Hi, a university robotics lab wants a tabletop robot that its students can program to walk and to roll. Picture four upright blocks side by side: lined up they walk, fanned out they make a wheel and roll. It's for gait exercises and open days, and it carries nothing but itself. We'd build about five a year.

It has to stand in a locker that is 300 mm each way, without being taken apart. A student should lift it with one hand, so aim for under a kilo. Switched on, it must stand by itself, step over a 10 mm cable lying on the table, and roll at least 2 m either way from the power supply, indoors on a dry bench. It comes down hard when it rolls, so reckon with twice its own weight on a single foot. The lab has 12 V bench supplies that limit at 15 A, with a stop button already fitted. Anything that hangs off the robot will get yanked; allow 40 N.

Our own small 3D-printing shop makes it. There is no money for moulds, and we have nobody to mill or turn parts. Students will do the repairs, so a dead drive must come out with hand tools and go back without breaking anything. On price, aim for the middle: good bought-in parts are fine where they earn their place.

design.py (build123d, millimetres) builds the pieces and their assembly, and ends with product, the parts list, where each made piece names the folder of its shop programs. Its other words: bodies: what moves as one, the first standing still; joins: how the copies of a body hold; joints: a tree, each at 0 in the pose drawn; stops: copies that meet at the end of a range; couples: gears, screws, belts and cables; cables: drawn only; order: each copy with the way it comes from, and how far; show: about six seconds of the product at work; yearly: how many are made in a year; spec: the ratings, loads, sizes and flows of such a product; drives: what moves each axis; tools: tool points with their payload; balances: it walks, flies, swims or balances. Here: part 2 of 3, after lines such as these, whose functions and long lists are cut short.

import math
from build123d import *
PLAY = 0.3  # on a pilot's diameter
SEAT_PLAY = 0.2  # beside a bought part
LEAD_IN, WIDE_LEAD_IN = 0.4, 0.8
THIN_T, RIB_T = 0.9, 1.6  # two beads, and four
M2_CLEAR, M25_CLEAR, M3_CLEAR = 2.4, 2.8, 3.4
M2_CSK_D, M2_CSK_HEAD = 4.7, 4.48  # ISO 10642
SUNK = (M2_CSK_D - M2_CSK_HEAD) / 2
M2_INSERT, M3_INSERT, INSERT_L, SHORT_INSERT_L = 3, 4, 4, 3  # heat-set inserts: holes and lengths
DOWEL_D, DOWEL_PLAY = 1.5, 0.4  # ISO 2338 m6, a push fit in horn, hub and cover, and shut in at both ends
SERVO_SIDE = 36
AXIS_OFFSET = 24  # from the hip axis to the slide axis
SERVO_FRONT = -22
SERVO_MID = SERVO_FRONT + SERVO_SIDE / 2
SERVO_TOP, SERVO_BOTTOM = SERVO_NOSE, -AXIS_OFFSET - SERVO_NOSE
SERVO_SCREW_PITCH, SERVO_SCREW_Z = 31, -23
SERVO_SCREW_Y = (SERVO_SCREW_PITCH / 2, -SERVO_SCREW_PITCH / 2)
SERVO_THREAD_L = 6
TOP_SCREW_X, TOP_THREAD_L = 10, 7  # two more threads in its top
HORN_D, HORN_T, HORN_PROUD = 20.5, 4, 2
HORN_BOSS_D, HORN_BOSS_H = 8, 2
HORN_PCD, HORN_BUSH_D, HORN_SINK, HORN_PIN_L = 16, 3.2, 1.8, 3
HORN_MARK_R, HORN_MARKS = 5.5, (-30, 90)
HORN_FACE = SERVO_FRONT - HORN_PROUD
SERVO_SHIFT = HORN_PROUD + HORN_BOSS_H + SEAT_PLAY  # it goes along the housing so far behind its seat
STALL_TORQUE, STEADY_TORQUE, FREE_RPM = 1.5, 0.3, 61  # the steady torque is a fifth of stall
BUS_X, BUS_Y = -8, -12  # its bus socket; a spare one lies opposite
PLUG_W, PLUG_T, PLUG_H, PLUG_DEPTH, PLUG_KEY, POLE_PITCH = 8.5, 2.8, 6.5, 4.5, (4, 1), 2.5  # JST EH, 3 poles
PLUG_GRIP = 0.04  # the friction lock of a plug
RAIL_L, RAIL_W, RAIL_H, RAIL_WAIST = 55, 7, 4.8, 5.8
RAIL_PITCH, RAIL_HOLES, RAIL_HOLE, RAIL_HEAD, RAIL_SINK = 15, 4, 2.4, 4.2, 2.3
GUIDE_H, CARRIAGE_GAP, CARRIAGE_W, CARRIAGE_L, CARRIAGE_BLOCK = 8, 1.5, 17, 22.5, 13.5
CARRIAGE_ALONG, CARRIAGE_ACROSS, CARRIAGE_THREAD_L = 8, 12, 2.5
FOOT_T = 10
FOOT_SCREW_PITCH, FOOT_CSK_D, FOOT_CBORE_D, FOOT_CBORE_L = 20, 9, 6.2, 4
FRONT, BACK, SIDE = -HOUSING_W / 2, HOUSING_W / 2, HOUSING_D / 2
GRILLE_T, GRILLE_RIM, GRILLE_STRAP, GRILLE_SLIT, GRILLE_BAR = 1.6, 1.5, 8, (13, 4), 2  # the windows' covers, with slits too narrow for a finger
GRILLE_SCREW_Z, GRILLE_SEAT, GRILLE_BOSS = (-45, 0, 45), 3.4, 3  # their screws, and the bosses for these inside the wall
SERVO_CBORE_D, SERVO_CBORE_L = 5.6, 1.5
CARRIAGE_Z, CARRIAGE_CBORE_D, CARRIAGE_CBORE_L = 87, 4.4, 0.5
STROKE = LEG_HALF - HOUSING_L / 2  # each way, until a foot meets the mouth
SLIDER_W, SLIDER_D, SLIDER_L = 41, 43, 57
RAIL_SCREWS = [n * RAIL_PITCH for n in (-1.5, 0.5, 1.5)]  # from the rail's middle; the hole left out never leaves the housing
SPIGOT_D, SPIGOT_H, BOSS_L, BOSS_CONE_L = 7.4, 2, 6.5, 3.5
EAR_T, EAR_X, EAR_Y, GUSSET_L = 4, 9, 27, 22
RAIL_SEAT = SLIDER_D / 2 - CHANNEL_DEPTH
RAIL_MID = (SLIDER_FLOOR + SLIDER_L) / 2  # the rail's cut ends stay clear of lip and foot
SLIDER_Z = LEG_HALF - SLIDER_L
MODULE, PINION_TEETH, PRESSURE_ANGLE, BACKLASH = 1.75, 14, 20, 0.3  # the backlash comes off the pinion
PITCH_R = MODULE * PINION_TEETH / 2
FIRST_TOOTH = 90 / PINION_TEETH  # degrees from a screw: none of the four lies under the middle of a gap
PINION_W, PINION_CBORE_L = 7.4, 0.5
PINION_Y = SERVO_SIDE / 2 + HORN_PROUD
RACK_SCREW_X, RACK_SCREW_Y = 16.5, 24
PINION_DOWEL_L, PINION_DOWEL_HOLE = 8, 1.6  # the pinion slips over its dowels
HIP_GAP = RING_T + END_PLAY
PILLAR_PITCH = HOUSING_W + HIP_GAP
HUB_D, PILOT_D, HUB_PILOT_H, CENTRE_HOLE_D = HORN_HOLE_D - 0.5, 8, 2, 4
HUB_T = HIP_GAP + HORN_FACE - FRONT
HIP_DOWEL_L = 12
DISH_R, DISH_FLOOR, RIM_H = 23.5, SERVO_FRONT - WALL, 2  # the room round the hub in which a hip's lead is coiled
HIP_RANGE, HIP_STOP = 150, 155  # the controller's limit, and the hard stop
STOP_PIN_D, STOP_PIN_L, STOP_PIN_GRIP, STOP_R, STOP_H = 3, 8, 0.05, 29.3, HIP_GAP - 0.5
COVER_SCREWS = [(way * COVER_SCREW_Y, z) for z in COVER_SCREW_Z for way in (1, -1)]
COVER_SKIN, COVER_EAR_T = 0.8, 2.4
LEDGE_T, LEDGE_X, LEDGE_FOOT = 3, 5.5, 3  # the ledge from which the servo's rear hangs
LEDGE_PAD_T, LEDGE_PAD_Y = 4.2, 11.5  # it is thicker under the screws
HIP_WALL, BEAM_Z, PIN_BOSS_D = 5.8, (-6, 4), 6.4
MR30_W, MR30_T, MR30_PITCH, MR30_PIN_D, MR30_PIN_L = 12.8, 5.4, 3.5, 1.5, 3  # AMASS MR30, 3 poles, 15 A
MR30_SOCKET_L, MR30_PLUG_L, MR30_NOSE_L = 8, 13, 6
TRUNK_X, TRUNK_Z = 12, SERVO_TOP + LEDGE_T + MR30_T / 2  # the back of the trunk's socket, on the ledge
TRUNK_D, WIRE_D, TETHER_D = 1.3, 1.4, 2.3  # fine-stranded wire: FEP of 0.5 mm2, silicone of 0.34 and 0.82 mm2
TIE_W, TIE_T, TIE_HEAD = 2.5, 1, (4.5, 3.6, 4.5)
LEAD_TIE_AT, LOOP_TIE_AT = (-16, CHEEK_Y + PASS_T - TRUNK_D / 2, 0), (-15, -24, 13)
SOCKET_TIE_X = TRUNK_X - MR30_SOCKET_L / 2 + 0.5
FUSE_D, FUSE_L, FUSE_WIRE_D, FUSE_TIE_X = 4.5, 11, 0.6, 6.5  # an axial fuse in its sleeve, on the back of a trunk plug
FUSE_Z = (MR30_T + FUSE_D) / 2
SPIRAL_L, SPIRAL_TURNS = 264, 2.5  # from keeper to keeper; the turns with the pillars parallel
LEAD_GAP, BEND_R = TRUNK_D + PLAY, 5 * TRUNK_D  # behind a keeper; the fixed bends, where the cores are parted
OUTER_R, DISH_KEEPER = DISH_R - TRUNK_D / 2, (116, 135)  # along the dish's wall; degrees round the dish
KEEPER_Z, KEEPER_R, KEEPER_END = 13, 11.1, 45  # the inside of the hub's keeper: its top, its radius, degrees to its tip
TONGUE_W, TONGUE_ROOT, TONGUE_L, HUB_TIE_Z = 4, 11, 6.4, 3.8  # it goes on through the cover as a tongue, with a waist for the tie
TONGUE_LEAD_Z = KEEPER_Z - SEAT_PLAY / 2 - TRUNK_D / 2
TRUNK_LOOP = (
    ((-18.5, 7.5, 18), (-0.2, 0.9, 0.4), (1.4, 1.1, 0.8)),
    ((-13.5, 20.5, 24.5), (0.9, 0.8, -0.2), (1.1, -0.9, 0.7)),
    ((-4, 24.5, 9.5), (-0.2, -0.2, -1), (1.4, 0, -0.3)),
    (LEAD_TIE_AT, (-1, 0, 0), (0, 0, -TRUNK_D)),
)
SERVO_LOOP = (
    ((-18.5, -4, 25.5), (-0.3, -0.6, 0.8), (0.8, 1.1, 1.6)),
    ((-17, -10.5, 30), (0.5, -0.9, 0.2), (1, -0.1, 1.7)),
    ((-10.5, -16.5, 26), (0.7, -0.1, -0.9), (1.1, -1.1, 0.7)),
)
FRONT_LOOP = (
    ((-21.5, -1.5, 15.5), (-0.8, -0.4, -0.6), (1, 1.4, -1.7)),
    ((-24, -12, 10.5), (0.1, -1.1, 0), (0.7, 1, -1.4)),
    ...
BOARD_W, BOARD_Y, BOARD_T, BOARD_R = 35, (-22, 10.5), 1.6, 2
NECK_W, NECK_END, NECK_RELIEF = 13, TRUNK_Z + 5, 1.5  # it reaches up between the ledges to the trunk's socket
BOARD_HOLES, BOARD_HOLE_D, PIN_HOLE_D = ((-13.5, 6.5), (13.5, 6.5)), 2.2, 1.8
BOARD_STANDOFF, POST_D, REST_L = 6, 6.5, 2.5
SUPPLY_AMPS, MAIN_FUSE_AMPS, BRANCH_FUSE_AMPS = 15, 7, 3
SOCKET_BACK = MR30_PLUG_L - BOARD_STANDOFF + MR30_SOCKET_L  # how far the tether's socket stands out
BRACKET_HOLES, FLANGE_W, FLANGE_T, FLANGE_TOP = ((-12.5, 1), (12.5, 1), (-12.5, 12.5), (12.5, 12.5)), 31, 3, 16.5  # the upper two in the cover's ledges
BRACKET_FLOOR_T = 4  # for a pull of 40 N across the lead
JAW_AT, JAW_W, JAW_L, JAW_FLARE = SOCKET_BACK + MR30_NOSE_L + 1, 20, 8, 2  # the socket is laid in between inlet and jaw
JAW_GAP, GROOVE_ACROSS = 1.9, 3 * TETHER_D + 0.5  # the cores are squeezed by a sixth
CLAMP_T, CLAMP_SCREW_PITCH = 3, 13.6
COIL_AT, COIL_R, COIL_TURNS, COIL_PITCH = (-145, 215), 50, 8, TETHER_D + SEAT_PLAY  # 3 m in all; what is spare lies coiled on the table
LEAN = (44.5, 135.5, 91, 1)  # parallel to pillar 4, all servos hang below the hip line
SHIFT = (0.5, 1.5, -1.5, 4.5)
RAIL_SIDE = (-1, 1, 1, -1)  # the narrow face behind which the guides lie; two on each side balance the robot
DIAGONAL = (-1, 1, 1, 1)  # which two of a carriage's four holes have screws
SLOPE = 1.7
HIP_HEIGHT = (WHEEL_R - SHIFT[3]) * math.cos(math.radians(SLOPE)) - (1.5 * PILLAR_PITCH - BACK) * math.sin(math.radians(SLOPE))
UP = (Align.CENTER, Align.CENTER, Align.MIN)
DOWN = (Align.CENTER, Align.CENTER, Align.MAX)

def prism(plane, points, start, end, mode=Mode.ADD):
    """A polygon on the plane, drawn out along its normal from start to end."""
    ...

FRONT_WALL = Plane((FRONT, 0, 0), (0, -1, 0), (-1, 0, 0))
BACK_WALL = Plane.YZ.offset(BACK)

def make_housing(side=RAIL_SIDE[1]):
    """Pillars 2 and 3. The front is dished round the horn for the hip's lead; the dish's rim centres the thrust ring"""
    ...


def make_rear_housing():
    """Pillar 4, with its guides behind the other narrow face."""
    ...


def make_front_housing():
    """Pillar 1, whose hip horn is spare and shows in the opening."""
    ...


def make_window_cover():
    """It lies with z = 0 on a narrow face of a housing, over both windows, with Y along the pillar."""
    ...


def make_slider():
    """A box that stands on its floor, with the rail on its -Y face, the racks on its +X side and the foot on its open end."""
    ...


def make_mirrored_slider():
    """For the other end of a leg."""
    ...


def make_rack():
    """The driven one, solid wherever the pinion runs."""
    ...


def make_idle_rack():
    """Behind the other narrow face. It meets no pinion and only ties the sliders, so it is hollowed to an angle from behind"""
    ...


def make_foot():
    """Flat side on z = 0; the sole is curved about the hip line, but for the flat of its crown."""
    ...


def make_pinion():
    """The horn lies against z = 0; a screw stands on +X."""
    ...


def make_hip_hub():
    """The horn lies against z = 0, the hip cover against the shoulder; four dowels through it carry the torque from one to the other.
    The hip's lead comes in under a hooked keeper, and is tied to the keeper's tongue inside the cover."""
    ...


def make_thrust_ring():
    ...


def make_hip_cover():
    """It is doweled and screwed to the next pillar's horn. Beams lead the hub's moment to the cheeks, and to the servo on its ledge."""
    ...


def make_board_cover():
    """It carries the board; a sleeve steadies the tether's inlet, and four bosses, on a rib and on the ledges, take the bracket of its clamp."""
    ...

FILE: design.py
def make_tether_bracket():
    """A channel along Z under the tether's socket, from a flange on the board cover to the clamp's lower jaw."""
    inside, floor, end = MR30_W / 2 + PLAY, -MR30_T / 2 - PLAY, JAW_AT + JAW_L
    under, land = floor - BRACKET_FLOOR_T, JAW_GAP / 2
    with BuildPart() as bracket:
        prism(Plane.YZ, [(under, 0), (FLANGE_TOP, 0), (FLANGE_TOP, FLANGE_T), (-land, SOCKET_BACK), (-land, JAW_AT), (under, JAW_AT)], -inside - RIB_T, inside + RIB_T)
        prism(Plane.YZ, [(under, 0), (FLANGE_TOP, 0), (FLANGE_TOP, FLANGE_T), (under, FLANGE_T)], -FLANGE_W / 2, FLANGE_W / 2)
        prism(Plane.YZ, [(floor, 0), (FLANGE_TOP, 0), (FLANGE_TOP, JAW_AT), (floor, JAW_AT)], -inside, inside, Mode.SUBTRACT)
        prism(Plane.YZ, [(under, JAW_AT), (land, JAW_AT), (land, end), (under, end)], -JAW_W / 2, JAW_W / 2)
        with BuildPart(mode=Mode.SUBTRACT):  # the groove for the three cores, with a bell mouth
            with BuildSketch(Plane.YZ):
                with BuildLine():
                    Polyline((-land - JAW_FLARE, end), (land, end), (land, JAW_AT), (-land - LEAD_IN, JAW_AT), (-land, JAW_AT + LEAD_IN), (-land, end - JAW_FLARE))
                    RadiusArc((-land, end - JAW_FLARE), (-land - JAW_FLARE, end), -JAW_FLARE)
                make_face()
            extrude(amount=GROOVE_ACROSS / 2, both=True)
        fillet(bracket.edges().filter_by(Axis.Y).group_by(Axis.Z)[-1], JAW_FLARE / 2)
        with Locations((0, 0, FLANGE_T)), Locations(*BRACKET_HOLES):
            Hole(M2_CLEAR / 2, FLANGE_T)
        with Locations(Plane((0, land, JAW_AT + JAW_L / 2), (1, 0, 0), (0, 1, 0))), GridLocations(CLAMP_SCREW_PITCH, 1, 2, 1):
            Hole(M2_INSERT / 2)
    return bracket.part


def make_tether_clamp():
    """The upper jaw, screwed down on the cores. Its nose stands behind the socket, which can't back out."""
    land, top, end = JAW_GAP / 2, JAW_GAP / 2 + CLAMP_T, JAW_AT + JAW_L
    nose, start = TETHER_D / 2 + LEAD_IN, SOCKET_BACK + PLAY
    with BuildPart() as clamp:
        prism(Plane.YZ, [(land, JAW_AT), (top, JAW_AT), (top, end), (land, end)], -JAW_W / 2, JAW_W / 2)
        fillet(clamp.edges().filter_by(Axis.X).group_by(Axis.Z)[-1].sort_by(Axis.Y)[0], JAW_FLARE)
        prism(Plane.YZ, [(land, JAW_AT), (nose, JAW_AT - JAW_FLARE), (nose, start), (top, start), (top, JAW_AT)], -GROOVE_ACROSS / 2, GROOVE_ACROSS / 2)
        with Locations(Plane((0, top, JAW_AT + JAW_L / 2), (1, 0, 0), (0, 1, 0))), GridLocations(CLAMP_SCREW_PITCH, 1, 2, 1):
            Hole(M2_CLEAR / 2)
    return clamp.part


def make_controller_board():
    with BuildPart() as board:
        with BuildSketch() as outline:
            with Locations((0, sum(BOARD_Y) / 2)):
                Rectangle(BOARD_W, BOARD_Y[1] - BOARD_Y[0])
            Rectangle(NECK_W, NECK_END, align=(Align.CENTER, Align.MIN))
            fillet(outline.vertices(), BOARD_R)
            with Locations(*BOARD_HOLES):
                Circle(BOARD_HOLE_D / 2, mode=Mode.SUBTRACT)
            with Locations((0, 0), (0, TRUNK_Z)), GridLocations(MR30_PITCH, 1, 3, 1):
                Circle(PIN_HOLE_D / 2, mode=Mode.SUBTRACT)
        extrude(amount=BOARD_T)
    return board.part


# Bought parts

HIP_HORN = Plane((HORN_FACE, 0, 0), (0, -1, 0), (-1, 0, 0)).location
SLIDE_HORN = Plane((SERVO_MID, -PINION_Y, -AXIS_OFFSET), (1, 0, 0), (0, -1, 0)).location


def make_servo_case():
    with BuildPart() as case:
        with Locations((SERVO_MID, 0, SERVO_BOTTOM)):
            Box(SERVO_SIDE, SERVO_SIDE, SERVO_TOP - SERVO_BOTTOM, align=UP)
        chamfer(case.edges(), 0.5)
        with Locations(HIP_HORN, SLIDE_HORN):
            Cylinder(HORN_D / 2 + 0.1, HORN_T, align=DOWN, mode=Mode.SUBTRACT)
        with Locations(Plane((SERVO_FRONT, 0, SERVO_SCREW_Z), (0, -1, 0), (-1, 0, 0))), GridLocations(SERVO_SCREW_PITCH, 1, 2, 1):
            Hole(2.5 / 2, SERVO_THREAD_L)
        with Locations(*[(TOP_SCREW_X, y, SERVO_TOP) for y in SERVO_SCREW_Y]):
            Hole(2.5 / 2, TOP_THREAD_L)
        with BuildSketch(Plane.XY.offset(SERVO_TOP)):  # two keyed bus sockets
            with Locations((BUS_X, BUS_Y), (BUS_X, -BUS_Y)):
                add(plug_outline(), rotation=-90)
        extrude(amount=-PLUG_DEPTH, mode=Mode.SUBTRACT)
        with BuildSketch(Plane.XY.offset(-AXIS_OFFSET / 2)):  # the seam between the two gear cases
            with Locations((SERVO_MID, 0)):
                Rectangle(SERVO_SIDE, SERVO_SIDE)
                Rectangle(SERVO_SIDE - 0.8, SERVO_SIDE - 0.8, mode=Mode.SUBTRACT)
        extrude(amount=0.2, both=True, mode=Mode.SUBTRACT)
    return case.part


def make_servo_horn():
    """Its face on z = 0, the boss above."""
    with BuildPart() as horn:
        Cylinder(HORN_D / 2, HORN_T, align=DOWN)
        Cylinder(HORN_BOSS_D / 2, HORN_BOSS_H, align=UP)
        chamfer(horn.edges().group_by(Axis.Z)[-1], 0.3)
        with Locations((0, 0, HORN_BOSS_H)):
            CounterBoreHole(2.5 / 2, 2.8, HORN_SINK, HORN_BOSS_H + HORN_T)
        with PolarLocations(HORN_PCD / 2, 4):
            Hole(HORN_BUSH_D / 2, HORN_T)
        with PolarLocations(HORN_PCD / 2, 4, 45):
            Hole(DOWEL_D / 2, HORN_PIN_L)
        with Locations(*[Rot(0, 0, angle) * Pos(HORN_MARK_R, 0) for angle in HORN_MARKS]):  # index marks
            Hole(0.4, 0.3)
    return horn.part


def make_horn_bush():
    with BuildPart() as bush:
        Cylinder(HORN_BUSH_D / 2, HORN_T, align=DOWN)
        Hole(1)
    return bush.part


def make_horn_centre_screw():
    with BuildPart() as screw:
        Cylinder(2.6, 1.6, align=UP)
        fillet(screw.edges().group_by(Axis.Z)[-1], 0.7)
        Cylinder(2.5 / 2, HORN_T, align=DOWN)
        with Locations((0, 0, 1.6)):
            Box(2.8, 0.6, 1, align=DOWN, mode=Mode.SUBTRACT)
            Box(0.6, 2.8, 1, align=DOWN, mode=Mode.SUBTRACT)
    return screw.part


def plug_outline(grip=0.0):
    with BuildSketch() as outline:
        Rectangle(PLUG_W + grip, PLUG_T + grip)
        with Locations((0, PLUG_T / 2)):
            Rectangle(*PLUG_KEY)
    return outline.sketch


def make_bus_plug():
    """The socket's mouth is at z = 0; minus, plus and data follow each other along X."""
    with BuildPart() as plug:
        with BuildSketch(Plane.XY.offset(-PLUG_DEPTH)):
            add(plug_outline(PLUG_GRIP))
        extrude(amount=PLUG_H)
        with Locations((0, 0, PLUG_H - PLUG_DEPTH)):
            Box(PLUG_W + 1, PLUG_T + 1, 1, align=DOWN)
    return plug.part


def mr30_nose(grip, mode):
    """A socket's nose, from x = 0 along -X; two bevels key it. Minus, plus and data follow each other along Y."""
    y, z, bevel = (MR30_W + grip) / 2 - 0.8, (MR30_T + grip) / 2 - 0.6, 1.2
    prism(Plane.YZ, [(-y, -z), (y - bevel, -z), (y, bevel - z), (y, z - bevel), (y - bevel, z), (-y, z)], -MR30_NOSE_L, 0, mode)


def make_mr30_socket(on_board=False):
    with BuildPart() as socket:
        Box(MR30_SOCKET_L, MR30_W, MR30_T, align=(Align.MIN, Align.CENTER, Align.CENTER))
        mr30_nose(PLUG_GRIP, Mode.ADD)
        with Locations(Plane.YZ), GridLocations(MR30_PITCH, 1, 3, 1):
            Cylinder(MR30_PIN_D / 2, MR30_NOSE_L, align=DOWN, mode=Mode.SUBTRACT)
            if on_board:
                Cylinder(MR30_PIN_D / 2, MR30_SOCKET_L + MR30_PIN_L, align=UP)
    return socket.part


def make_mr30_plug(on_board=False):
    with BuildPart() as plug:
        Box(MR30_PLUG_L, MR30_W, MR30_T, align=(Align.MAX, Align.CENTER, Align.CENTER))
        mr30_nose(0, Mode.SUBTRACT)
        with Locations(Plane.YZ.offset(-1)), GridLocations(MR30_PITCH, 1, 3, 1):
            Cylinder(MR30_PIN_D / 2, MR30_PLUG_L - 1 + (MR30_PIN_L if on_board else 0), align=DOWN)
    return plug.part


def make_branch_fuse():
    """Along +X, with one lead folded back in the sleeve; that lead goes round into the plug's plus cup, at the origin."""
    low, high = WIRE_D / 2, FUSE_Z - FUSE_D / 2 + FUSE_WIRE_D
    with BuildPart() as fuse:
        with Locations(Plane.YZ), Locations((0, FUSE_Z)):
            Cylinder(FUSE_D / 2, FUSE_L, align=UP)
        with BuildSketch(Plane.YZ):
            with Locations((0, high)):
                Circle(FUSE_WIRE_D / 2)
        revolve(axis=Axis((0, 0, (low + high) / 2), (0, -1, 0)), revolution_arc=180)
    return fuse.part


def rail_section(play):
    wide, waist = RAIL_W / 2 + play, RAIL_WAIST / 2 + play
    half = [(wide, -play), (wide, 2.2), (waist, 2.8), (waist, 3.2), (wide, 3.8), (wide, RAIL_H - 0.2 + play), (wide - 0.2, RAIL_H + play)]
    return half + [(-y, z) for y, z in reversed(half)]


def make_rail():
    with BuildPart() as rail:
        prism(Plane.YZ, rail_section(0), -RAIL_L / 2, RAIL_L / 2)
        with Locations((0, 0, RAIL_H)), GridLocations(RAIL_PITCH, 1, RAIL_HOLES, 1):
            CounterBoreHole(RAIL_HOLE / 2, RAIL_HEAD / 2, RAIL_SINK)
    return rail.part


def make_carriage():
    with BuildPart() as carriage:
        with Locations((0, 0, CARRIAGE_GAP)):
            Box(CARRIAGE_BLOCK, CARRIAGE_W, GUIDE_H - CARRIAGE_GAP, align=UP)
            Box(CARRIAGE_L, CARRIAGE_W - 0.6, GUIDE_H - CARRIAGE_GAP - 0.3, align=UP)  # end caps and seals
        with Locations((0, 5.5, 5.5), (0, -5.5, 5.5)):  # the caps' screws
            Cylinder(1.1, CARRIAGE_L + 1.2, rotation=(0, 90, 0))
        prism(Plane.YZ, rail_section(0.05), -CARRIAGE_L, CARRIAGE_L, Mode.SUBTRACT)
        with Locations((0, 0, GUIDE_H)), GridLocations(CARRIAGE_ALONG, CARRIAGE_ACROSS, 2, 2):
            Hole(1, CARRIAGE_THREAD_L)
    return carriage.part


def make_cap_screw(length):
    """ISO 4762 M2"""
    with BuildPart() as screw:
        Cylinder(3.8 / 2, 2, align=UP)
        Cylinder(1, length, align=DOWN)
        chamfer(screw.edges().group_by(Axis.Z)[0] + screw.edges().group_by(Axis.Z)[-1], 0.2)
        with BuildSketch(Plane.XY.offset(2)):
            RegularPolygon(1.5 / 2, 6, major_radius=False)
        extrude(amount=-1.1, mode=Mode.SUBTRACT)
    return screw.part


def make_button_screw(d, length):
    """ISO 7380"""
    head, height, key = {2.5: (4.7, 1.4, 1.5), 3: (5.7, 1.65, 2)}[d]
    with BuildPart() as screw:
        with BuildSketch(Plane.XZ):
            with BuildLine():
                Polyline((0.65 * key, height), (0, height), (0, -length), (0.4 * d, -length), (d / 2, d / 10 - length), (d / 2, 0), (head / 2, 0), (head / 2, d / 10))
                RadiusArc((head / 2, d / 10), (0.65 * key, height), -d)
            make_face()
        revolve(axis=Axis.Z)
        with BuildSketch(Plane.XY.offset(height)):
            RegularPolygon(key / 2, 6, major_radius=False)
        extrude(amount=-0.65 * height, mode=Mode.SUBTRACT)
    return screw.part


def make_countersunk_screw(length):
    """ISO 10642 M2"""
    with BuildPart() as screw:
        Cylinder(1, length, align=DOWN)
        chamfer(screw.edges().group_by(Axis.Z)[0], 0.2)
        Cone(1, M2_CSK_HEAD / 2, M2_CSK_HEAD / 2 - 1, align=DOWN)
        with BuildSketch():
            RegularPolygon(1.3 / 2, 6, major_radius=False)
        extrude(amount=-0.8, mode=Mode.SUBTRACT)
    return screw.part


def make_insert(d, length=INSERT_L):
    with BuildPart() as insert:
        Cylinder((d + 1) / 2, length, align=DOWN)
        Hole(d / 2)
    return insert.part


def make_dowel(d, length):
    """ISO 2338"""
    with BuildPart() as dowel:
        Cylinder(d / 2, length, align=UP)
        chamfer(dowel.edges().filter_by(GeomType.CIRCLE), d / 10)
    return dowel.part


def make_cable_tie(width, height, rider=0):
    """Drawn tight round what it holds, and over a round rider on top of that, with its head toward +Y."""
    top = height / 2 + rider
    half = [(width / 2, -height / 2), (width / 2, height / 2)] + [(rider / 4, top)] * bool(rider)
    with BuildPart() as tie:
        with BuildSketch():
            held = Polygon(*half, *[(-x, y) for x, y in reversed(half)], align=None)
            offset(amount=TIE_T)
            add(held, mode=Mode.SUBTRACT)
        extrude(amount=TIE_W / 2, both=True)
        with Locations((0, top + TIE_T, 0)):
            Box(*TIE_HEAD, align=(Align.CENTER, Align.MIN, Align.CENTER))
            Box(TIE_W, TIE_HEAD[1], TIE_W, align=(Align.CENTER, Align.MIN, Align.CENTER), mode=Mode.SUBTRACT)  # the pawl's slot
    return tie.part


# Where everything sits

PILLARS = range(4)
HIPS = range(3)  # hip k joins pillar k to the horn of pillar k + 1
HIP_LINE = Pos(0, 0, HIP_HEIGHT) * Rot(0, -SLOPE, 0)
PILLAR = [HIP_LINE * Pos((k - 1.5) * PILLAR_PITCH, 0, 0) * Rot(LEAN[k], 0, 0) for k in PILLARS]
LEG = [PILLAR[k] * Pos(0, 0, SHIFT[k]) for k in PILLARS]
TURNS = [[Rot(0, end, 0) * Rot(0, 0, 90 + 90 * RAIL_SIDE[k]) for end in (0, 180)] for k in PILLARS]
ON_SEAT = Plane((0, -RAIL_SEAT, 0), (0, 0, 1), (0, -1, 0)).location
BOLT_CIRCLE, DOWEL_CIRCLE = ([Rot(0, 0, start + 90 * i) * Pos(HORN_PCD / 2, 0, 0) for i in range(4)] for start in (0, 45))

sliders = [LEG[k] * turn * Pos(0, 0, SLIDER_Z) for k in PILLARS for turn in TURNS[k]]
MIRRORED = [(side > 0) != end for side in RAIL_SIDE for end in (False, True)]
feet = [place * Pos(0, 0, SLIDER_L) for place in sliders]
foot_holes = [place * Pos(way * FOOT_SCREW_PITCH / 2, 0, 0) for place in feet for way in (1, -1)]
rails = [place * Pos(0, 0, RAIL_MID) * ON_SEAT for place in sliders]
rail_holes = [place * Pos(along, 0, 0) for place in rails for along in RAIL_SCREWS]
carriages = [PILLAR[k] * turn * Pos(0, 0, CARRIAGE_Z) * ON_SEAT for k in PILLARS for turn in TURNS[k]]
carriage_screws = [place * Pos(way * CARRIAGE_ALONG / 2, way * DIAGONAL[n // 2] * CARRIAGE_ACROSS / 2, SIDE - RAIL_SEAT - CARRIAGE_CBORE_L) for n, place in enumerate(carriages) for way in (1, -1)]
rack_holes = [LEG[k] * Rot(end, 0, 0) * Pos(RACK_SCREW_X, way * RACK_SCREW_Y, SLIDER_Z) for k in PILLARS for end in (0, 180) for way in (1, -1)]
pinions = [PILLAR[k] * SLIDE_HORN * Rot(0, 0, math.degrees((AXIS_OFFSET + SHIFT[k]) / PITCH_R) + 180 / PINION_TEETH - FIRST_TOOTH) for k in PILLARS]
hip_horns = [PILLAR[k] * Rot(LEAN[max(k - 1, 0)] - LEAN[k], 0, 0) * HIP_HORN for k in PILLARS]
horns = hip_horns + pinions
servo_screws = [place * FRONT_WALL.location * Pos(y, SERVO_SCREW_Z, -SERVO_CBORE_L) for place in PILLAR for y in SERVO_SCREW_Y]
ledge_screws = [place * Pos(TOP_SCREW_X, y, SERVO_TOP + LEDGE_PAD_T) for place in PILLAR for y in SERVO_SCREW_Y]
covers = [place * BACK_WALL.location for place in PILLAR]
cover_holes = [place * Pos(*at) for place in covers for at in COVER_SCREWS]
window_covers = [place * Plane((0, way * SIDE, 0), (1, 0, 0), (0, way, 0)).location for place in PILLAR for way in (-1, 1)]
window_cover_holes = [place * Pos(0, z, 0) for place in window_covers for z in GRILLE_SCREW_Z]
BOARD = covers[3] * Pos(0, 0, -BOARD_STANDOFF) * Rot(0, 180, 0)
MATING_X = [back - MR30_SOCKET_L for back in (TRUNK_X, TRUNK_X, TRUNK_X, BACK - BOARD_STANDOFF - BOARD_T)]
trunk_joints = [PILLAR[k] * Pos(MATING_X[k], 0, TRUNK_Z) for k in PILLARS]
bus_plugs = [place * Pos(BUS_X, BUS_Y, SERVO_TOP) * Rot(0, 0, -90) for place in PILLAR]
INLET = PILLAR[3] * Pos(BACK - BOARD_STANDOFF + MR30_PLUG_L, 0, 0)
clamp_holes = [covers[3] * Pos(way * CLAMP_SCREW_PITCH / 2, JAW_GAP / 2, JAW_AT + JAW_L / 2) * Rot(-90, 0, 0) for way in (1, -1)]
COIL = Pos(*COIL_AT) * Rot(0, 0, 45)
TETHER_PLUG = COIL * Pos(0, -MR30_PLUG_L, MR30_T / 2) * Rot(0, 0, -90) * Rot(180, 0, 0)
ACROSS = Plane.YZ.location
TIED_H = MR30_T + LEDGE_T - TIE_T - PLAY  # a socket, and the bridge of the ledge under it
HUB_TIED = (TONGUE_LEAD_Z - TRUNK_D / 2, KEEPER_Z + RIB_T)  # the cores, and the tongue over them

if __name__ == "__main__":
    housing, slider, rack, foot, pinion = make_housing(), make_slider(), make_rack(), make_foot(), make_pinion()
    mirrored_slider, idle_rack, fuse = make_mirrored_slider(), make_idle_rack(), make_branch_fuse()
    hub, ring, hip_cover, rail, carriage = make_hip_hub(), make_thrust_ring(), make_hip_cover(), make_rail(), make_carriage()
    case, horn, bush, centre_screw = make_servo_case(), make_servo_horn(), make_horn_bush(), make_horn_centre_screw()
    bus_plug, plug, socket = make_bus_plug(), make_mr30_plug(), make_mr30_socket()
    window_cover = make_window_cover()
    lead_tie, socket_tie = make_cable_tie(TRUNK_D + RIB_T, 3 * TRUNK_D), make_cable_tie(MR30_W, TIED_H)
    hub_tie, fuse_tie = make_cable_tie(TONGUE_W, HUB_TIED[1] - HUB_TIED[0]), make_cable_tie(MR30_W, MR30_T, FUSE_D)
    m2x4, m2x5, m2x6, m2x8, m2x10, m2x14 = (make_cap_screw(length) for length in (4, 5, 6, 8, 10, 14))
    cover_screw = make_countersunk_screw(5)
    servo_screw, ledge_screw, foot_screw = make_button_screw(2.5, 8), make_button_screw(2.5, 10), make_button_screw(3, 8)
    m2_insert, m3_insert, short_insert = make_insert(2), make_insert(3), make_insert(2, SHORT_INSERT_L)
    hip_dowel, pinion_dowel, stop_pin = make_dowel(DOWEL_D, HIP_DOWEL_L), make_dowel(DOWEL_D, PINION_DOWEL_L), make_dowel(STOP_PIN_D, STOP_PIN_L)
    assembly = Compound(children=[
        PILLAR[0] * make_front_housing(),  # Front housing-1
        *[place * housing for place in PILLAR[1:3]],  # Housing
        PILLAR[3] * make_rear_housing(),  # Rear housing-1
        *[place * slider for place, mirrored in zip(sliders, MIRRORED) if not mirrored],  # Slider
        *[place * mirrored_slider for place, mirrored in zip(sliders, MIRRORED) if mirrored],  # Mirrored slider
        *[place * rack for place in LEG],  # Rack
        *[place * Rot(180, 0, 0) * idle_rack for place in LEG],  # Idle rack
        *[place * foot for place in feet],  # Foot
        *[place * pinion for place in pinions],  # Pinion
        *[place * hub for place in hip_horns[1:]],  # Hip hub
        *[place * FRONT_WALL.location * ring for place in PILLAR[1:]],  # Thrust ring
        *[place * hip_cover for place in covers[:3]],  # Hip cover
        covers[3] * make_board_cover(),  # Board cover-1
        *[place * window_cover for place in window_covers],  # Window cover
        covers[3] * make_tether_bracket(),  # Tether bracket-1
        covers[3] * make_tether_clamp(),  # Tether clamp-1
        BOARD * make_controller_board(),  # Controller board-1
        *[place * case for place in PILLAR],  # Servo case
        *[place * horn for place in horns],  # Servo horn
        *[place * hole * bush for place in horns for hole in BOLT_CIRCLE],  # Horn bush
        *[place * Pos(0, 0, HORN_BOSS_H - HORN_SINK) * centre_screw for place in horns],  # Horn centre screw
        *[place * rail for place in rails],  # Rail
        *[place * carriage for place in carriages],  # Carriage
        *[place * bus_plug for place in bus_plugs],  # Bus plug
        *[place * plug for place in trunk_joints],  # Trunk plug
        *[place * Pos(-MR30_PLUG_L, 0, 0) * fuse for place in trunk_joints],  # Branch fuse
        *[place * socket for place in trunk_joints[:3]],  # Trunk socket
        trunk_joints[3] * make_mr30_socket(on_board=True),  # Bus socket-1
        INLET * make_mr30_plug(on_board=True),  # Tether inlet-1
        INLET * socket,  # Tether socket-1
        TETHER_PLUG * plug,  # Tether plug-1
        PILLAR[0] * Pos(LOOP_TIE_AT) * Pos(0, -RIB_T / 2, 0) * ACROSS * make_cable_tie(WIRE_D + RIB_T, 3 * WIRE_D),  # Loop tie-1
        *[place * Pos(LEAD_TIE_AT) * Pos(0, RIB_T / 2, 0) * ACROSS * lead_tie for place in PILLAR[1:]],  # Lead tie
        *[place * Pos(SOCKET_TIE_X, 0, TRUNK_Z + (MR30_T - TIED_H) / 2) * ACROSS * socket_tie for place in PILLAR[:3]],  # Socket tie
        *[place * Pos(0, sum(HUB_TIED) / 2, HUB_T + HUB_TIE_Z) * hub_tie for place in hip_horns[1:]],  # Hub tie
        *[place * Pos(-FUSE_TIE_X, 0, 0) * ACROSS * fuse_tie for place in trunk_joints],  # Fuse tie
        *[place * servo_screw for place in servo_screws],  # Servo screw
        *[place * ledge_screw for place in ledge_screws],  # Ledge screw
        *[place * hole * Pos(0, 0, HUB_T + HIP_WALL) * m2x14 for place in hip_horns[1:] for hole in BOLT_CIRCLE],  # Hip screw
        *[place * hole * Pos(0, 0, -HORN_PIN_L) * hip_dowel for place in hip_horns[1:] for hole in DOWEL_CIRCLE],  # Hip dowel
        *[place * Pos(0, -STOP_R, STOP_H - STOP_PIN_L) * stop_pin for place in covers[:3]],  # Stop pin

        *[place * hole * Pos(0, 0, PINION_W - PINION_CBORE_L) * m2x10 for place in pinions for hole in BOLT_CIRCLE],  # Pinion screw
        *[place * hole * Pos(0, 0, -HORN_PIN_L) * pinion_dowel for place in pinions for hole in DOWEL_CIRCLE],  # Pinion dowel
        *[place * short_insert for place in rail_holes],  # Rail insert
        *[place * Pos(0, 0, RAIL_H - RAIL_SINK) * m2x5 for place in rail_holes],  # Rail screw
        *[place * m2x4 for place in carriage_screws],  # Carriage screw
        *[place * m2_insert for place in rack_holes],  # Rack insert
        *[place * Pos(0, 0, EAR_T) * m2x8 for place in rack_holes],  # Rack screw
        *[place * Pos(0, 0, SPIGOT_H) * m3_insert for place in foot_holes],  # Foot insert
        *[place * Pos(0, 0, FOOT_T - FOOT_CBORE_L) * foot_screw for place in foot_holes],  # Foot screw
        *[place * Pos(0, 0, -COVER_EAR_T) * short_insert for place in cover_holes],  # Cover insert
        *[place * Pos(0, 0, -SUNK) * cover_screw for place in cover_holes],  # Cover screw
        *[place * short_insert for place in window_cover_holes],  # Window insert
        *[place * Pos(0, 0, GRILLE_T) * m2x4 for place in window_cover_holes],  # Window screw
        *[BOARD * Pos(*hole) * short_insert for hole in BOARD_HOLES],  # Board insert
        *[BOARD * Pos(*hole, BOARD_T) * m2x4 for hole in BOARD_HOLES],  # Board screw
        *[covers[3] * Pos(*hole) * m2_insert for hole in BRACKET_HOLES],  # Bracket insert
        *[covers[3] * Pos(*hole, FLANGE_T) * m2x6 for hole in BRACKET_HOLES],  # Bracket screw
        *[place * m2_insert for place in clamp_holes],  # Clamp insert
        *[place * Pos(0, 0, CLAMP_T) * m2x6 for place in clamp_holes],  # Clamp screw
    ])


def named(piece, group, each=1):
    """The copies of a piece that belong to one pillar, slider or horn."""
    return [f"{piece}-{group * each + i + 1}" for i in range(each)]


def point(place, *at):
    return [round(v, 3) for v in (place * Pos(*at)).position]


def direction(place, *along):
    return [round(v, 5) for v in (place * Pos(*along)).position - place.position]


HIP_AXIS = direction(HIP_LINE, 1, 0, 0)
HOUSINGS = ["Front housing-1", *named("Housing", 0, 2), "Rear housing-1"]
SLIDERS = [f"{'Mirrored slider' if mirrored else 'Slider'}-{n // 2 + 1}" for n, mirrored in enumerate(MIRRORED)]
RACKS = [f"{piece}-{k + 1}" for k in PILLARS for piece in ("Rack", "Idle rack")]
TRUNK_SOCKETS = [*named("Trunk socket", 0, 3), "Bus socket-1"]
LUG_TIES = ["Loop tie-1", *named("Lead tie", 0, 3)]


def horn_parts(n):
    return named("Servo horn", n) + named("Horn bush", n, 4) + named("Horn centre screw", n)


def pillar_parts(k):
    counts = {"Servo case": 1, "Servo screw": 2, "Ledge screw": 2, "Carriage": 2, "Carriage screw": 4, "Cover insert": 4, "Cover screw": 4, "Window cover": 2, "Window insert": 6, "Window screw": 6, "Bus plug": 1, "Trunk plug": 1, "Branch fuse": 1, "Fuse tie": 1}
    if k in HIPS:
        counts.update({"Hip cover": 1, "Hip hub": 1, "Hip screw": 4, "Hip dowel": 4, "Stop pin": 1, "Socket tie": 1, "Hub tie": 1})
    parts = [HOUSINGS[k], TRUNK_SOCKETS[k], LUG_TIES[k]] + [copy for piece, each in counts.items() for copy in named(piece, k, each)]
    parts += named("Thrust ring", k - 1) if k else horn_parts(0)  # the first servo's hip axis is spare
    return parts + (horn_parts(k + 1) if k in HIPS else [])


def leg_parts(k):
    counts = {"Slider": 1, "Mirrored slider": 1, "Rack": 1, "Idle rack": 1, "Foot": 2, "Rail": 2, "Rail insert": 2 * len(RAIL_SCREWS), "Rail screw": 2 * len(RAIL_SCREWS), "Rack insert": 4, "Rack screw": 4, "Foot insert": 4, "Foot screw": 4}
    return [copy for piece, each in counts.items() for copy in named(piece, k, each)]


def put(copies, place, along, travel):
    return {"put": copies, "from": direction(place, *along), "travel": travel}


def housing_steps(k):
    """The pillar's lead is laid in and tied while the housing is still open."""
    window_inserts = [put(named("Window insert", n, 3), window_covers[n], (0, 0, 1), 8) for n in (2 * k, 2 * k + 1)]
    return [{"put": [HOUSINGS[k]]}, put(named("Cover insert", k, 4), HIP_LINE, (1, 0, 0), 8), *window_inserts, {"put": [LUG_TIES[k]], "in_place": "tied"}]


def servo_steps(k):
    """The servo comes up the housing, and forward until its horn stands in the hole."""
    return [
        {"put": named("Servo case", k) + horn_parts(k) + horn_parts(k + 4), "path": [direction(PILLAR[k], SERVO_SHIFT, 0, 0), direction(PILLAR[k], 0, 0, -140)]},
        put(named("Servo screw", k, 2), PILLAR[k], (-1, 0, 0), 12),
    ]


def plug_steps(k):
    """The lead is plugged in only when the cover is on, and pulled through a window before the cover comes off."""
    return [
        put(named("Ledge screw", k, 2), PILLAR[k], (0, 0, 1), 100),
        put(named("Bus plug", k), PILLAR[k], (0, 0, 1), 100),
        {"group": f"fused plug {k + 1}", "steps": [{"put": named("Trunk plug", k)}, put(named("Branch fuse", k), PILLAR[k], (-1, 0, 0), 15), {"put": named("Fuse tie", k), "in_place": "tied"}]},
        {"put": [f"@fused plug {k + 1}"], "path": [direction(PILLAR[k], -MR30_NOSE_L - 1, 0, 0), direction(PILLAR[k], 0, 0, 100)]},
    ]


def hip_steps(k):
    """The lead's socket goes through the cover first; then the hub is hooked over the cores, doweled and tied, and the lead is wound on it.
    The hip screws are driven through the horn hole of the housing, while it is empty. Later any hip is parted by itself, at its ledge and cover screws."""
    return [
        {"group": f"cover {k + 1}", "steps": [
            {"put": named("Hip cover", k)},
            put(named("Stop pin", k), HIP_LINE, (1, 0, 0), 10),
            put(named("Trunk socket", k), HIP_LINE, (-1, 0, 0), 10),
            {"put": named("Socket tie", k), "in_place": "tied"},
            put(named("Hip hub", k), HIP_LINE, (1, 0, 0), 10),
            put(named("Hip dowel", k, 4), HIP_LINE, (1, 0, 0), 14),
            {"put": named("Hub tie", k), "in_place": "tied"},
        ]},
        {"group": f"covered housing {k + 1}", "steps": housing_steps(k) + [put([f"@cover {k + 1}"], HIP_LINE, (1, 0, 0), 32), put(named("Cover screw", k, 4), HIP_LINE, (1, 0, 0), 8)]},
        *[put(copies, HIP_LINE, (-1, 0, 0), 14) for copies in (named("Thrust ring", k), [f"@covered housing {k + 1}"])],
        put(named("Hip screw", k, 4), HIP_LINE, (-1, 0, 0), 65),
    ]


def slider_steps(n):
    """The carriage is run to one end of its rail, then the other, to reach the screws under it; the slider's lip keeps it on."""
    screws, carriage = named("Rail screw", n, len(RAIL_SCREWS)), f"Carriage-{n + 1}"
    return [
        {"put": [SLIDERS[n]]},
        put(named("Foot insert", n, 2), sliders[n], (0, 0, 1), 8),
        put(named("Rail insert", n, len(RAIL_SCREWS)), rails[n], (0, 0, 1), 8),
        put(named("Rail", n) + [carriage], rails[n], (0, 0, 1), 10),
        {**put(screws[:1], rails[n], (0, 0, 1), 15), "aside": {carriage: direction(rails[n], 11, 0, 0)}},
        {**put(screws[1:], rails[n], (0, 0, 1), 15), "aside": {carriage: direction(rails[n], -11, 0, 0)}},
    ]


def leg_steps(k):
    """One slider goes in with both racks, which the fins lead to the other; each carriage lands on its stop, under its holes.
    The pinion follows through its window."""
    inserts, screws = named("Rack insert", k, 4), named("Rack screw", k, 4)
    steps = []
    for n, upper, lower in ((2 * k, inserts[1], inserts[2]), (2 * k + 1, inserts[0], inserts[3])):
        steps.append({"group": f"rack {n + 1}", "steps": [{"put": [RACKS[n]]}, put([upper], LEG[k], (0, 0, 1), 10), put([lower], LEG[k], (0, 0, -1), 10)]})
    with_racks = slider_steps(2 * k) + [put([f"@rack {n + 1}"], LEG[k], (0, 0, -1), 10) for n in (2 * k, 2 * k + 1)] + [put(screws[:2], LEG[k], (0, 0, 1), 65)]
    return steps + [
        {"group": f"upper slider {k + 1}", "steps": with_racks},
        {"group": f"lower slider {k + 1}", "steps": slider_steps(2 * k + 1)},
        put([f"@upper slider {k + 1}"], LEG[k], (0, 0, 1), 170),
        put([f"@lower slider {k + 1}"], LEG[k], (0, 0, -1), 55),
        put(named("Carriage screw", k, 4), PILLAR[k], (0, RAIL_SIDE[k], 0), 10),
        put(screws[2:], LEG[k], (0, 0, -1), 65),
        put(named("Pinion dowel", k, 4), pinions[k], (0, 0, 1), 15),
        put(named("Pinion", k), pinions[k], (0, 0, 1), 15),
        put(named("Pinion screw", k, 4), pinions[k], (0, 0, 1), 15),
        *[step for n in (2 * k, 2 * k + 1) for step in (put(named("Foot", n), feet[n], (0, 0, 1), 10), put(named("Foot screw", n, 2), feet[n], (0, 0, 1), 15))],
        *[step for n in (2 * k, 2 * k + 1) for step in (put(named("Window cover", n), window_covers[n], (0, 0, 1), 10), put(named("Window screw", n, 3), window_covers[n], (0, 0, 1), 10))],
    ]


board_steps = [
    {"group": "board", "steps": [{"put": ["Controller board-1"]}, put(["Bus socket-1"], BOARD, (0, 0, 1), 8), put(["Tether inlet-1"], BOARD, (0, 0, -1), 8)]},
    {"group": "controller", "steps": [
        {"put": ["Board cover-1"]},
        put(named("Board insert", 0, 2), BOARD, (0, 0, 1), 20),
        put(named("Bracket insert", 0, 4), HIP_LINE, (1, 0, 0), 8),
        put(["@board"], BOARD, (0, 0, 1), 30),
        put(named("Board screw", 0, 2), BOARD, (0, 0, 1), 20),
    ]},
    put(["@controller"], HIP_LINE, (1, 0, 0), 30),
    put(named("Cover screw", 3, 4), HIP_LINE, (1, 0, 0), 8),
]

UPWARD = direction(PILLAR[3], 0, 0, 1)
tether_steps = [
    {"group": "bracket", "steps": [{"put": ["Tether bracket-1"]}, {"put": named("Clamp insert", 0, 2), "from": UPWARD, "travel": 8}]},
    {"put": ["@bracket"], "path": [direction(PILLAR[3], 1, 0, 0), direction(PILLAR[3], 0, 0, -15), direction(PILLAR[3], 15, 0, 0)]},
    put(named("Bracket screw", 0, 4), HIP_LINE, (1, 0, 0), 35),
    {"put": ["Tether socket-1"], "path": [direction(PILLAR[3], MR30_NOSE_L + 0.5, 0, 0), direction(PILLAR[3], 0, 0, 15)]},
    {"put": ["Tether clamp-1"], "from": UPWARD, "travel": 10},
    {"put": named("Clamp screw", 0, 2), "from": UPWARD, "travel": 10},
    {"put": ["Tether plug-1"], "from": [0, 0, 1], "travel": 20},
]

POLES = (-1, 0, 1)  # minus, plus, data
FORWARD, AT_MR30 = (-1, 0, 0), (0, MR30_PITCH, 0)


def wires(d, stations):
    """The three cores of a flat lead. A station: pillar, point, heading, and the step from core to core."""
    return [{"d": d, "finish": "black rubber", "through": [[f"pillar {k + 1}", point(PILLAR[k], *(Vector(at) + Vector(step) * pole)), direction(PILLAR[k], *Vector(heading).normalized())] for k, at, heading, step in stations]} for pole in POLES]


def spoke(angle):
    """Square to the hip line, at this angle from +Z toward +Y."""
    return Vector(0, 0, 1).rotate(Axis.X, -angle)


def halfway(first, last):
    """The station between two others that makes two arcs of the way."""
    (body, start, leaving), (_, end, arriving) = first, last
    start, leaving, end, arriving = (Vector(v) for v in (start, leaving, end, arriving))
    arm = 0
    for _ in range(20):
        arm = (arm + (end - start - (leaving + arriving) * arm).length / 2) / 2
    near, far = start + leaving * arm, end - arriving * arm
    return [body, point(Pos(), *(near + far) / 2), direction(Pos(), *(far - near).normalized())]


def spiral(k, middle):
    """A hip's lead from the dish's keeper to the hub's, with its cores side by side along the hip line.
    Its length is the same in every pose: it swells toward the wall, or its inner turns lie on the hub and on each other."""
    wrap, rise = 360 * SPIRAL_TURNS - HIP_ANGLE[k], KEEPER_Z - KEEPER_R
    inner = (Vector(0, 0, rise) + spoke(KEEPER_END) * (KEEPER_R - TRUNK_D / 2)).length

    def at(t, ahead=0):
        climb = max(0, wrap * (1 - t) - 180 + KEEPER_END)  # degrees from the hub's underside
        wound = (HUB_D + TRUNK_D) / 2 + (TRUNK_D + SEAT_PLAY / 2) * climb / 360 + rise * (1 - math.cos(math.radians(climb)))
        return spoke(DISH_KEEPER[1] + wrap * t + ahead) * max(wound, OUTER_R + (inner - OUTER_R) * t + swell * t * (1 - t))

    swell = 0
    for _ in range(12):
        swell += 6 * (SPIRAL_L - sum((at((n + 1) / 200) - at(n / 200)).length for n in range(200))) / math.radians(wrap)
    count, stations = round(wrap / 45), []
    for n in range(1, count):
        pillar, ahead = (k + 1, 0) if n < count / 2 else (k, HIP_ANGLE[k])
        before, here, after = (at((n + step) / count, ahead) for step in (-0.5, 0, 0.5))
        stations.append((pillar, Vector(middle + (k + 1 - pillar) * PILLAR_PITCH, 0, 0) + here, after - before, (TRUNK_D, 0, 0)))
    return stations


def hip_lead(k):
    """From the plug of the pillar behind to its tie, behind the dish's keeper, round the spiral, under the hub's keeper to its tie, and to the socket in front."""
    middle, along, across = (DISH_FLOOR + FRONT - HIP_GAP) / 2, (TRUNK_D, 0, 0), (0, TRUNK_D, 0)
    hub, under = Vector(middle + PILLAR_PITCH, 0, KEEPER_Z - KEEPER_R), TONGUE_LEAD_Z - KEEPER_Z + KEEPER_R
    cores = wires(TRUNK_D, [
        (k + 1, (MATING_X[k + 1] - MR30_PLUG_L, 0, TRUNK_Z - TRUNK_D / 2), FORWARD, AT_MR30),
        *[(k + 1, *station) for station in TRUNK_LOOP],
        (k + 1, (middle + BEND_R, LEAD_TIE_AT[1], 0), FORWARD, TRUNK_LOOP[-1][2]),
        *[(k + 1, Vector(middle, 0, 0) + spoke(angle) * OUTER_R, spoke(angle + 90), along) for angle in (90 + math.degrees(BEND_R / OUTER_R), DISH_KEEPER[1])],
        *spiral(k, middle),
        *[(k, hub + spoke(angle) * under, spoke(angle + 90), along) for angle in (-KEEPER_END, -math.degrees(BEND_R / under))],
        *[(k, (BACK - HUB_TIE_Z - edge, 0, TONGUE_LEAD_Z), FORWARD, across) for edge in (0, TIE_W / 2)],
        (k, (TRUNK_X, 0, TRUNK_Z), FORWARD, AT_MR30),
    ])
    for core in cores:
        for n in (-1, -4, len(TRUNK_LOOP) + 2):  # the three tight bends, of which none flexes
            core["through"].insert(n, halfway(core["through"][n - 1], core["through"][n]))
    return cores


def servo_lead(k):
    """From the same plug to the pillar's own servo; the plus core starts at the fuse. That of pillar 1 goes round by the opening and the window, where it is tied."""
    back, top, down = MATING_X[k] - MR30_PLUG_L, SERVO_TOP + PLUG_H - PLUG_DEPTH, (0, 0, -1)
    minus, plus, data = wires(WIRE_D, [
        (k, (back, 0, TRUNK_Z + WIRE_D / 2), FORWARD, AT_MR30),
        *[(k, *station) for station in (SERVO_LOOP if k else FRONT_LOOP)],
        (k, (BUS_X, BUS_Y, top), down, (0, -POLE_PITCH, 0)),
    ])
    plus["through"][0][1] = point(PILLAR[k], back, 0, TRUNK_Z + FUSE_Z)
    return minus, plus, data


def tether(pole, finish, lane, behind=0):
    """One lead from the socket in pillar 4, through the clamp, down to the table, round the back of the robot, and down its coil to its plug."""
    z, aside, r = TETHER_D / 2, (lane + 1) * COIL_PITCH + behind, COIL_R + pole * COIL_PITCH
    turns = [COIL * Rot(0, 0, 60 * n) * Pos(r, 0, z + (COIL_TURNS - n / 6) * COIL_PITCH) for n in range(6 * COIL_TURNS + 1)]
    stations = [
        (point(INLET, MR30_SOCKET_L, pole * MR30_PITCH, 0), HIP_AXIS),
        *[(point(covers[3], pole * TETHER_D, 0, out), HIP_AXIS) for out in (JAW_AT, JAW_AT + JAW_L)],
        ((160 + 3 * lane * TETHER_D, 20 + aside / 2, 85), (0, 0.5, -1)), ((112, 62 + aside, z + 5), (-1, 0.5, -0.3)), ((48, 95 + aside, z + 2 + lane), (-1, 0.5, 0)),
        ((-6, 122 + aside, z + 2 + 2 * lane), (-1, 0.9, 0)), ((-42, 200 + pole * COIL_PITCH, 12 + 3.5 * lane), (-1, 0.9, 0)),
        *[(point(place, 0, 0, 0), direction(place, 0, 1, 0)) for place in [turns[0] * Pos(0, -COIL_R / 2, 0), *turns]],
        (point(COIL, COIL_R / 2, r - COIL_R / 2, z), direction(COIL, -1, 0, 0)),
        (point(TETHER_PLUG, -MR30_PLUG_L, pole * MR30_PITCH, 0), direction(TETHER_PLUG, 1, 0, 0)),
    ]
    return {"d": TETHER_D, "finish": finish, "through": [["pillar 4", list(at), list(heading)] for at, heading in stations]}


def pose(leans, shifts, seconds):
    hips = {f"hip {k + 1}": leans[k] - leans[k + 1] - HIP_ANGLE[k] for k in HIPS}
    return {"move": {**hips, **{f"slide {k + 1}": round(shifts[k] - SHIFT[k], 1) for k in PILLARS}}, "seconds": seconds}


def stride(swing, lifted, seconds):
    """The inner pair of pillars swings against the outer pair; the feet that aren't lifted stand on the table."""
    leans = (LEAN[3], LEAN[3] + swing, LEAN[3] + swing, LEAN[3])
    standing = [(SHIFT[3] + (3 - k) * PILLAR_PITCH * math.sin(math.radians(SLOPE))) / math.cos(math.radians(leans[k] - LEAN[3])) for k in PILLARS]
    return pose(leans, [REACH if k in lifted else standing[k] for k in PILLARS], seconds)


HIP_ANGLE = [LEAN[k] - LEAN[k + 1] for k in HIPS]
INNER, OUTER, STEP = (1, 2), (0, 3), 22
REACH = STROKE - 0.5  # the controller stays off the stops
TUCKED = (REACH, -REACH, REACH, SHIFT[3])
show = [
    pose(LEAN, TUCKED, 0.3), stride(0, (0, 1, 2), 1), stride(0, (), 0.3),
    stride(STEP, INNER, 0.4), stride(STEP, (), 0.2), stride(0, OUTER, 0.3), stride(-STEP, (), 0.3), stride(0, INNER, 0.3),
    stride(STEP, (), 0.3), stride(0, OUTER, 0.3), stride(0, (0, 1, 2), 0.2), pose(LEAN, TUCKED, 1),
    pose(LEAN, (SHIFT[0], SHIFT[1], -REACH, REACH), 0.5), pose(LEAN, (REACH, SHIFT[1], REACH, SHIFT[3]), 0.5), pose(LEAN, SHIFT, 0.4),
]

SERVO = "two-axis serial bus servo 36 x 46.5 x 36 (2XL430 size), 12 V, each axis 257:1, 1.5 N m at 1.4 A, 61 rpm"
GUIDE = "profile rail and carriage miniature 7, standard, 55 long, 0.98 kN"
MR30 = "AMASS MR30, keyed, 3 poles, 15 A"
TIE = {"bought": "cable tie 2.5 x 100, nylon, 80 N", "material": "pa66", "finish": "black plastic", "grams": 0.1, "flexible": True}  # cut short
LANDING = 23.6  # N on one foot, twice the weight as built, with its leads
GREY, BLACK = "#a9aaa5 plastic", "blackened steel"
LOCKED = " with locking patch"

product = {
    "name": "Walking and rolling robot",
    "yearly": 5,
    "pieces": {
        "Front housing": {"folder": "front_housing", "material": "ABS", "finish": GREY},
        "Housing": {"folder": "housing", "material": "ABS", "finish": GREY},
        "Rear housing": {"folder": "rear_housing", "material": "ABS", "finish": GREY},
        "Slider": {"folder": "slider", "material": "ABS", "finish": GREY},
        "Mirrored slider": {"folder": "mirrored_slider", "material": "ABS", "finish": GREY},
        "Rack": {"folder": "rack", "material": "ABS", "finish": GREY},
        "Idle rack": {"folder": "idle_rack", "material": "ABS", "finish": GREY},
        "Foot": {"folder": "foot", "material": "ABS", "finish": GREY},
        "Pinion": {"folder": "pinion", "material": "PETG", "finish": "dark grey plastic"},
        "Hip hub": {"folder": "hip_hub", "material": "ABS", "finish": "dark grey plastic"},
        "Thrust ring": {"folder": "thrust_ring", "material": "acetal (POM)", "finish": "black plastic"},
        "Hip cover": {"folder": "hip_cover", "material": "ABS", "finish": GREY},
        "Board cover": {"folder": "board_cover", "material": "ABS", "finish": GREY},
        "Window cover": {"folder": "window_cover", "material": "ABS", "finish": GREY},
        "Tether bracket": {"folder": "tether_bracket", "material": "ABS", "finish": GREY},
        "Tether clamp": {"folder": "tether_clamp", "material": "ABS", "finish": GREY},
        "Controller board": {"folder": "controller_board", "material": "FR4", "finish": "green plastic"},
        "Servo case": {"bought": SERVO, "material": "PA6-GF30", "finish": "black plastic", "grams": 92,
                       "threads": [{"male": False, "d": 2.5, "pitch": 0.45, "from": start, "to": end} for y in SERVO_SCREW_Y for start, end in (
                           ([SERVO_FRONT, y, SERVO_SCREW_Z], [SERVO_FRONT + SERVO_THREAD_L, y, SERVO_SCREW_Z]),
                           ([TOP_SCREW_X, y, SERVO_TOP], [TOP_SCREW_X, y, SERVO_TOP - TOP_THREAD_L]))]},
        "Servo horn": {"bought": SERVO, "material": "PA6-GF30", "finish": "black plastic", "grams": 1.9},
        "Horn bush": {"bought": SERVO, "material": "brass", "finish": "brass", "grams": 0.2, "threads": [{"male": False, "d": 2, "pitch": 0.4, "from": [0, 0, 0], "to": [0, 0, -HORN_T]}]},
        "Horn centre screw": {"bought": SERVO, "material": "steel", "finish": "zinc steel", "grams": 0.4},
        "Rail": {"bought": GUIDE, "material": "bearing steel", "finish": "ground steel", "grams": 12.1},
        "Carriage": {"bought": GUIDE, "material": "bearing steel", "finish": "ground steel", "grams": 10,
                     "threads": [{"male": False, "d": 2, "pitch": 0.4, "from": [x * CARRIAGE_ALONG / 2, y * CARRIAGE_ACROSS / 2, GUIDE_H], "to": [x * CARRIAGE_ALONG / 2, y * CARRIAGE_ACROSS / 2, GUIDE_H - CARRIAGE_THREAD_L]} for x in (1, -1) for y in (1, -1)]},
        "Bus plug": {"bought": "keyed crimp plug JST EHR-3, 3 poles at 2.5 mm, 3 A", "material": "PA6", "finish": "white plastic", "grams": 0.3},
        "Trunk plug": {"bought": "cable plug " + MR30, "material": "PA6", "finish": "black plastic", "grams": 1.1},
        "Trunk socket": {"bought": "cable socket " + MR30, "material": "PA6", "finish": "black plastic", "grams": 1.1},
        "Bus socket": {"bought": "board socket " + MR30, "material": "PA6", "finish": "black plastic", "grams": 1.1},
        "Tether inlet": {"bought": "board plug " + MR30, "material": "PA6", "finish": "black plastic", "grams": 1.1},
        "Tether socket": {"bought": "cable socket " + MR30, "material": "PA6", "finish": "black plastic", "grams": 1.1},
        "Tether plug": {"bought": "cable plug " + MR30, "material": "PA6", "finish": "black plastic", "grams": 1.1},
        "Branch fuse": {"bought": f"axial fuse {BRANCH_FUSE_AMPS} A slow, 125 V (PICO II 473 size), in heat-shrink sleeve", "material": "copper", "finish": "black plastic", "grams": 0.5},
        "Loop tie": TIE,
        "Lead tie": TIE,
        "Socket tie": TIE,
        "Hub tie": TIE,
        "Fuse tie": TIE,
        "Servo screw": {"bought": "ISO7380 M2.5x8", "finish": BLACK},  # the plastic thread locks it
        "Ledge screw": {"bought": "ISO7380 M2.5x10", "finish": BLACK},
        "Hip screw": {"bought": "ISO4762 M2x14" + LOCKED, "finish": BLACK},
        "Hip dowel": {"bought": "ISO2338 1.5x12"},
        "Pinion dowel": {"bought": "ISO2338 1.5x8"},
        "Stop pin": {"bought": "ISO2338 3x8"},
        "Pinion screw": {"bought": "ISO4762 M2x10" + LOCKED, "finish": BLACK},
        "Cover screw": {"bought": "ISO10642 M2x5" + LOCKED, "finish": BLACK},
        "Window screw": {"bought": "ISO4762 M2x4" + LOCKED, "finish": BLACK},
        "Rail screw": {"bought": "ISO4762 M2x5" + LOCKED, "finish": BLACK},
        "Carriage screw": {"bought": "ISO4762 M2x4" + LOCKED, "finish": BLACK},
        "Rack screw": {"bought": "ISO4762 M2x8" + LOCKED, "finish": BLACK},
        "Foot screw": {"bought": "ISO7380 M3x8" + LOCKED, "finish": BLACK},
        "Board screw": {"bought": "ISO4762 M2x4" + LOCKED, "finish": BLACK},
        "Bracket screw": {"bought": "ISO4762 M2x6" + LOCKED, "finish": BLACK},
        "Clamp screw": {"bought": "ISO4762 M2x6" + LOCKED, "finish": BLACK},
        "Bracket insert": {"bought": "INSERT M2x4"},
        "Clamp insert": {"bought": "INSERT M2x4"},
        "Rail insert": {"bought": "INSERT M2x3"},
        "Rack insert": {"bought": "INSERT M2x4"},
        "Board insert": {"bought": "INSERT M2x3"},
        "Cover insert": {"bought": "INSERT M2x3"},
        "Window insert": {"bought": "INSERT M2x3"},
        "Foot insert": {"bought": "INSERT M3x4"},
    },
    "bodies": {
        **{f"pillar {k + 1}": pillar_parts(k) for k in reversed(PILLARS)},
        **{f"leg {k + 1}": leg_parts(k) for k in PILLARS},
        **{f"pinion {k + 1}": named("Pinion", k) + named("Pinion screw", k, 4) + named("Pinion dowel", k, 4) + horn_parts(k + 4) for k in PILLARS},
    },
    "joins": [
        *[[insert, SLIDERS[n], "press"] for n in range(8) for insert in named("Rail insert", n, len(RAIL_SCREWS)) + named("Foot insert", n, 2)],
        *[[insert, RACKS[2 * k + n], "press"] for k in PILLARS for insert, n in zip(named("Rack insert", k, 4), (1, 0, 0, 1))],
        *[[insert, HOUSINGS[k], "press"] for k in PILLARS for insert in named("Cover insert", k, 4) + named("Window insert", k, 6)],
        *[[insert, "Board cover-1", "press"] for insert in named("Board insert", 0, 2) + named("Bracket insert", 0, 4)],
        *[[insert, "Tether bracket-1", "press"] for insert in named("Clamp insert", 0, 2)],
        *[[f"Stop pin-{k + 1}", f"Hip cover-{k + 1}", "press"] for k in HIPS],
        # The plugs hold by their friction locks, and come out by hand
        *[[f"Bus plug-{k + 1}", f"Servo case-{k + 1}", "press"] for k in PILLARS],
        *[[f"Trunk plug-{k + 1}", TRUNK_SOCKETS[k], "press"] for k in PILLARS],
        ["Tether socket-1", "Tether inlet-1", "press"],
        ["Bus socket-1", "Controller board-1", "solder"],
        ["Tether inlet-1", "Controller board-1", "solder"],
        *[[f"Branch fuse-{k + 1}", f"Trunk plug-{k + 1}", "solder"] for k in PILLARS],
        *[[f"Fuse tie-{k + 1}", f"{piece}-{k + 1}", "tie"] for k in PILLARS for piece in ("Trunk plug", "Branch fuse")],
        *[[f"Hub tie-{k + 1}", f"Hip hub-{k + 1}", "tie"] for k in HIPS],
        *[[LUG_TIES[k], HOUSINGS[k], "tie"] for k in PILLARS],
        *[[f"Socket tie-{k + 1}", f"{piece}-{k + 1}", "tie"] for k in HIPS for piece in ("Hip cover", "Trunk socket")],
    ],
    "joints": [
        *[{"name": f"hip {k + 1}", "type": "hinge", "on": f"pillar {k + 2}", "moves": f"pillar {k + 1}", "at": point(hip_horns[k + 1], 0, 0, 0), "axis": HIP_AXIS, "range": [-HIP_RANGE - HIP_ANGLE[k], HIP_RANGE - HIP_ANGLE[k]]} for k in reversed(HIPS)],
        *[{"name": f"slide {k + 1}", "type": "slide", "on": f"pillar {k + 1}", "moves": f"leg {k + 1}", "at": point(PILLAR[k], 0, RAIL_SIDE[k] * (RAIL_SEAT + RAIL_H / 2), 0), "axis": direction(PILLAR[k], 0, 0, 1), "range": [-STROKE - SHIFT[k], STROKE - SHIFT[k]]} for k in PILLARS],
        *[{"name": f"pinion {k + 1}", "type": "hinge", "on": f"pillar {k + 1}", "moves": f"pinion {k + 1}", "at": point(pinions[k], 0, 0, 0), "axis": direction(pinions[k], 0, 0, 1)} for k in PILLARS],
    ],
    # The hips have hard stops too: 5 degrees beyond the controller's range, the stop pin meets the block on the next housing
    "stops": [{"joint": f"slide {k + 1}", "at": end * STROKE - SHIFT[k], "between": [foot, HOUSINGS[k]]} for k in PILLARS for end, foot in zip((-1, 1), named("Foot", k, 2))],
    "couples": [{"follows": f"pinion {k + 1}", "drive": f"slide {k + 1}", "ratio": math.degrees(1 / PITCH_R), "between": [f"Pinion-{k + 1}", f"Rack-{k + 1}"]} for k in PILLARS],
    "drives": [
        *[{"joint": f"hip {k + 1}", "by": [f"Servo case-{k + 2}", f"Servo horn-{k + 2}"], "rated": STEADY_TORQUE, "peak": STALL_TORQUE, "speed": 6 * FREE_RPM, "brake": False} for k in HIPS],
        *[{"joint": f"slide {k + 1}", "by": [f"Servo case-{k + 1}", f"Servo horn-{k + 5}"], "rated": 1000 * STEADY_TORQUE / PITCH_R, "peak": 1000 * STALL_TORQUE / PITCH_R, "speed": int(2 * math.pi * PITCH_R * FREE_RPM / 60), "brake": False} for k in PILLARS],
    ],
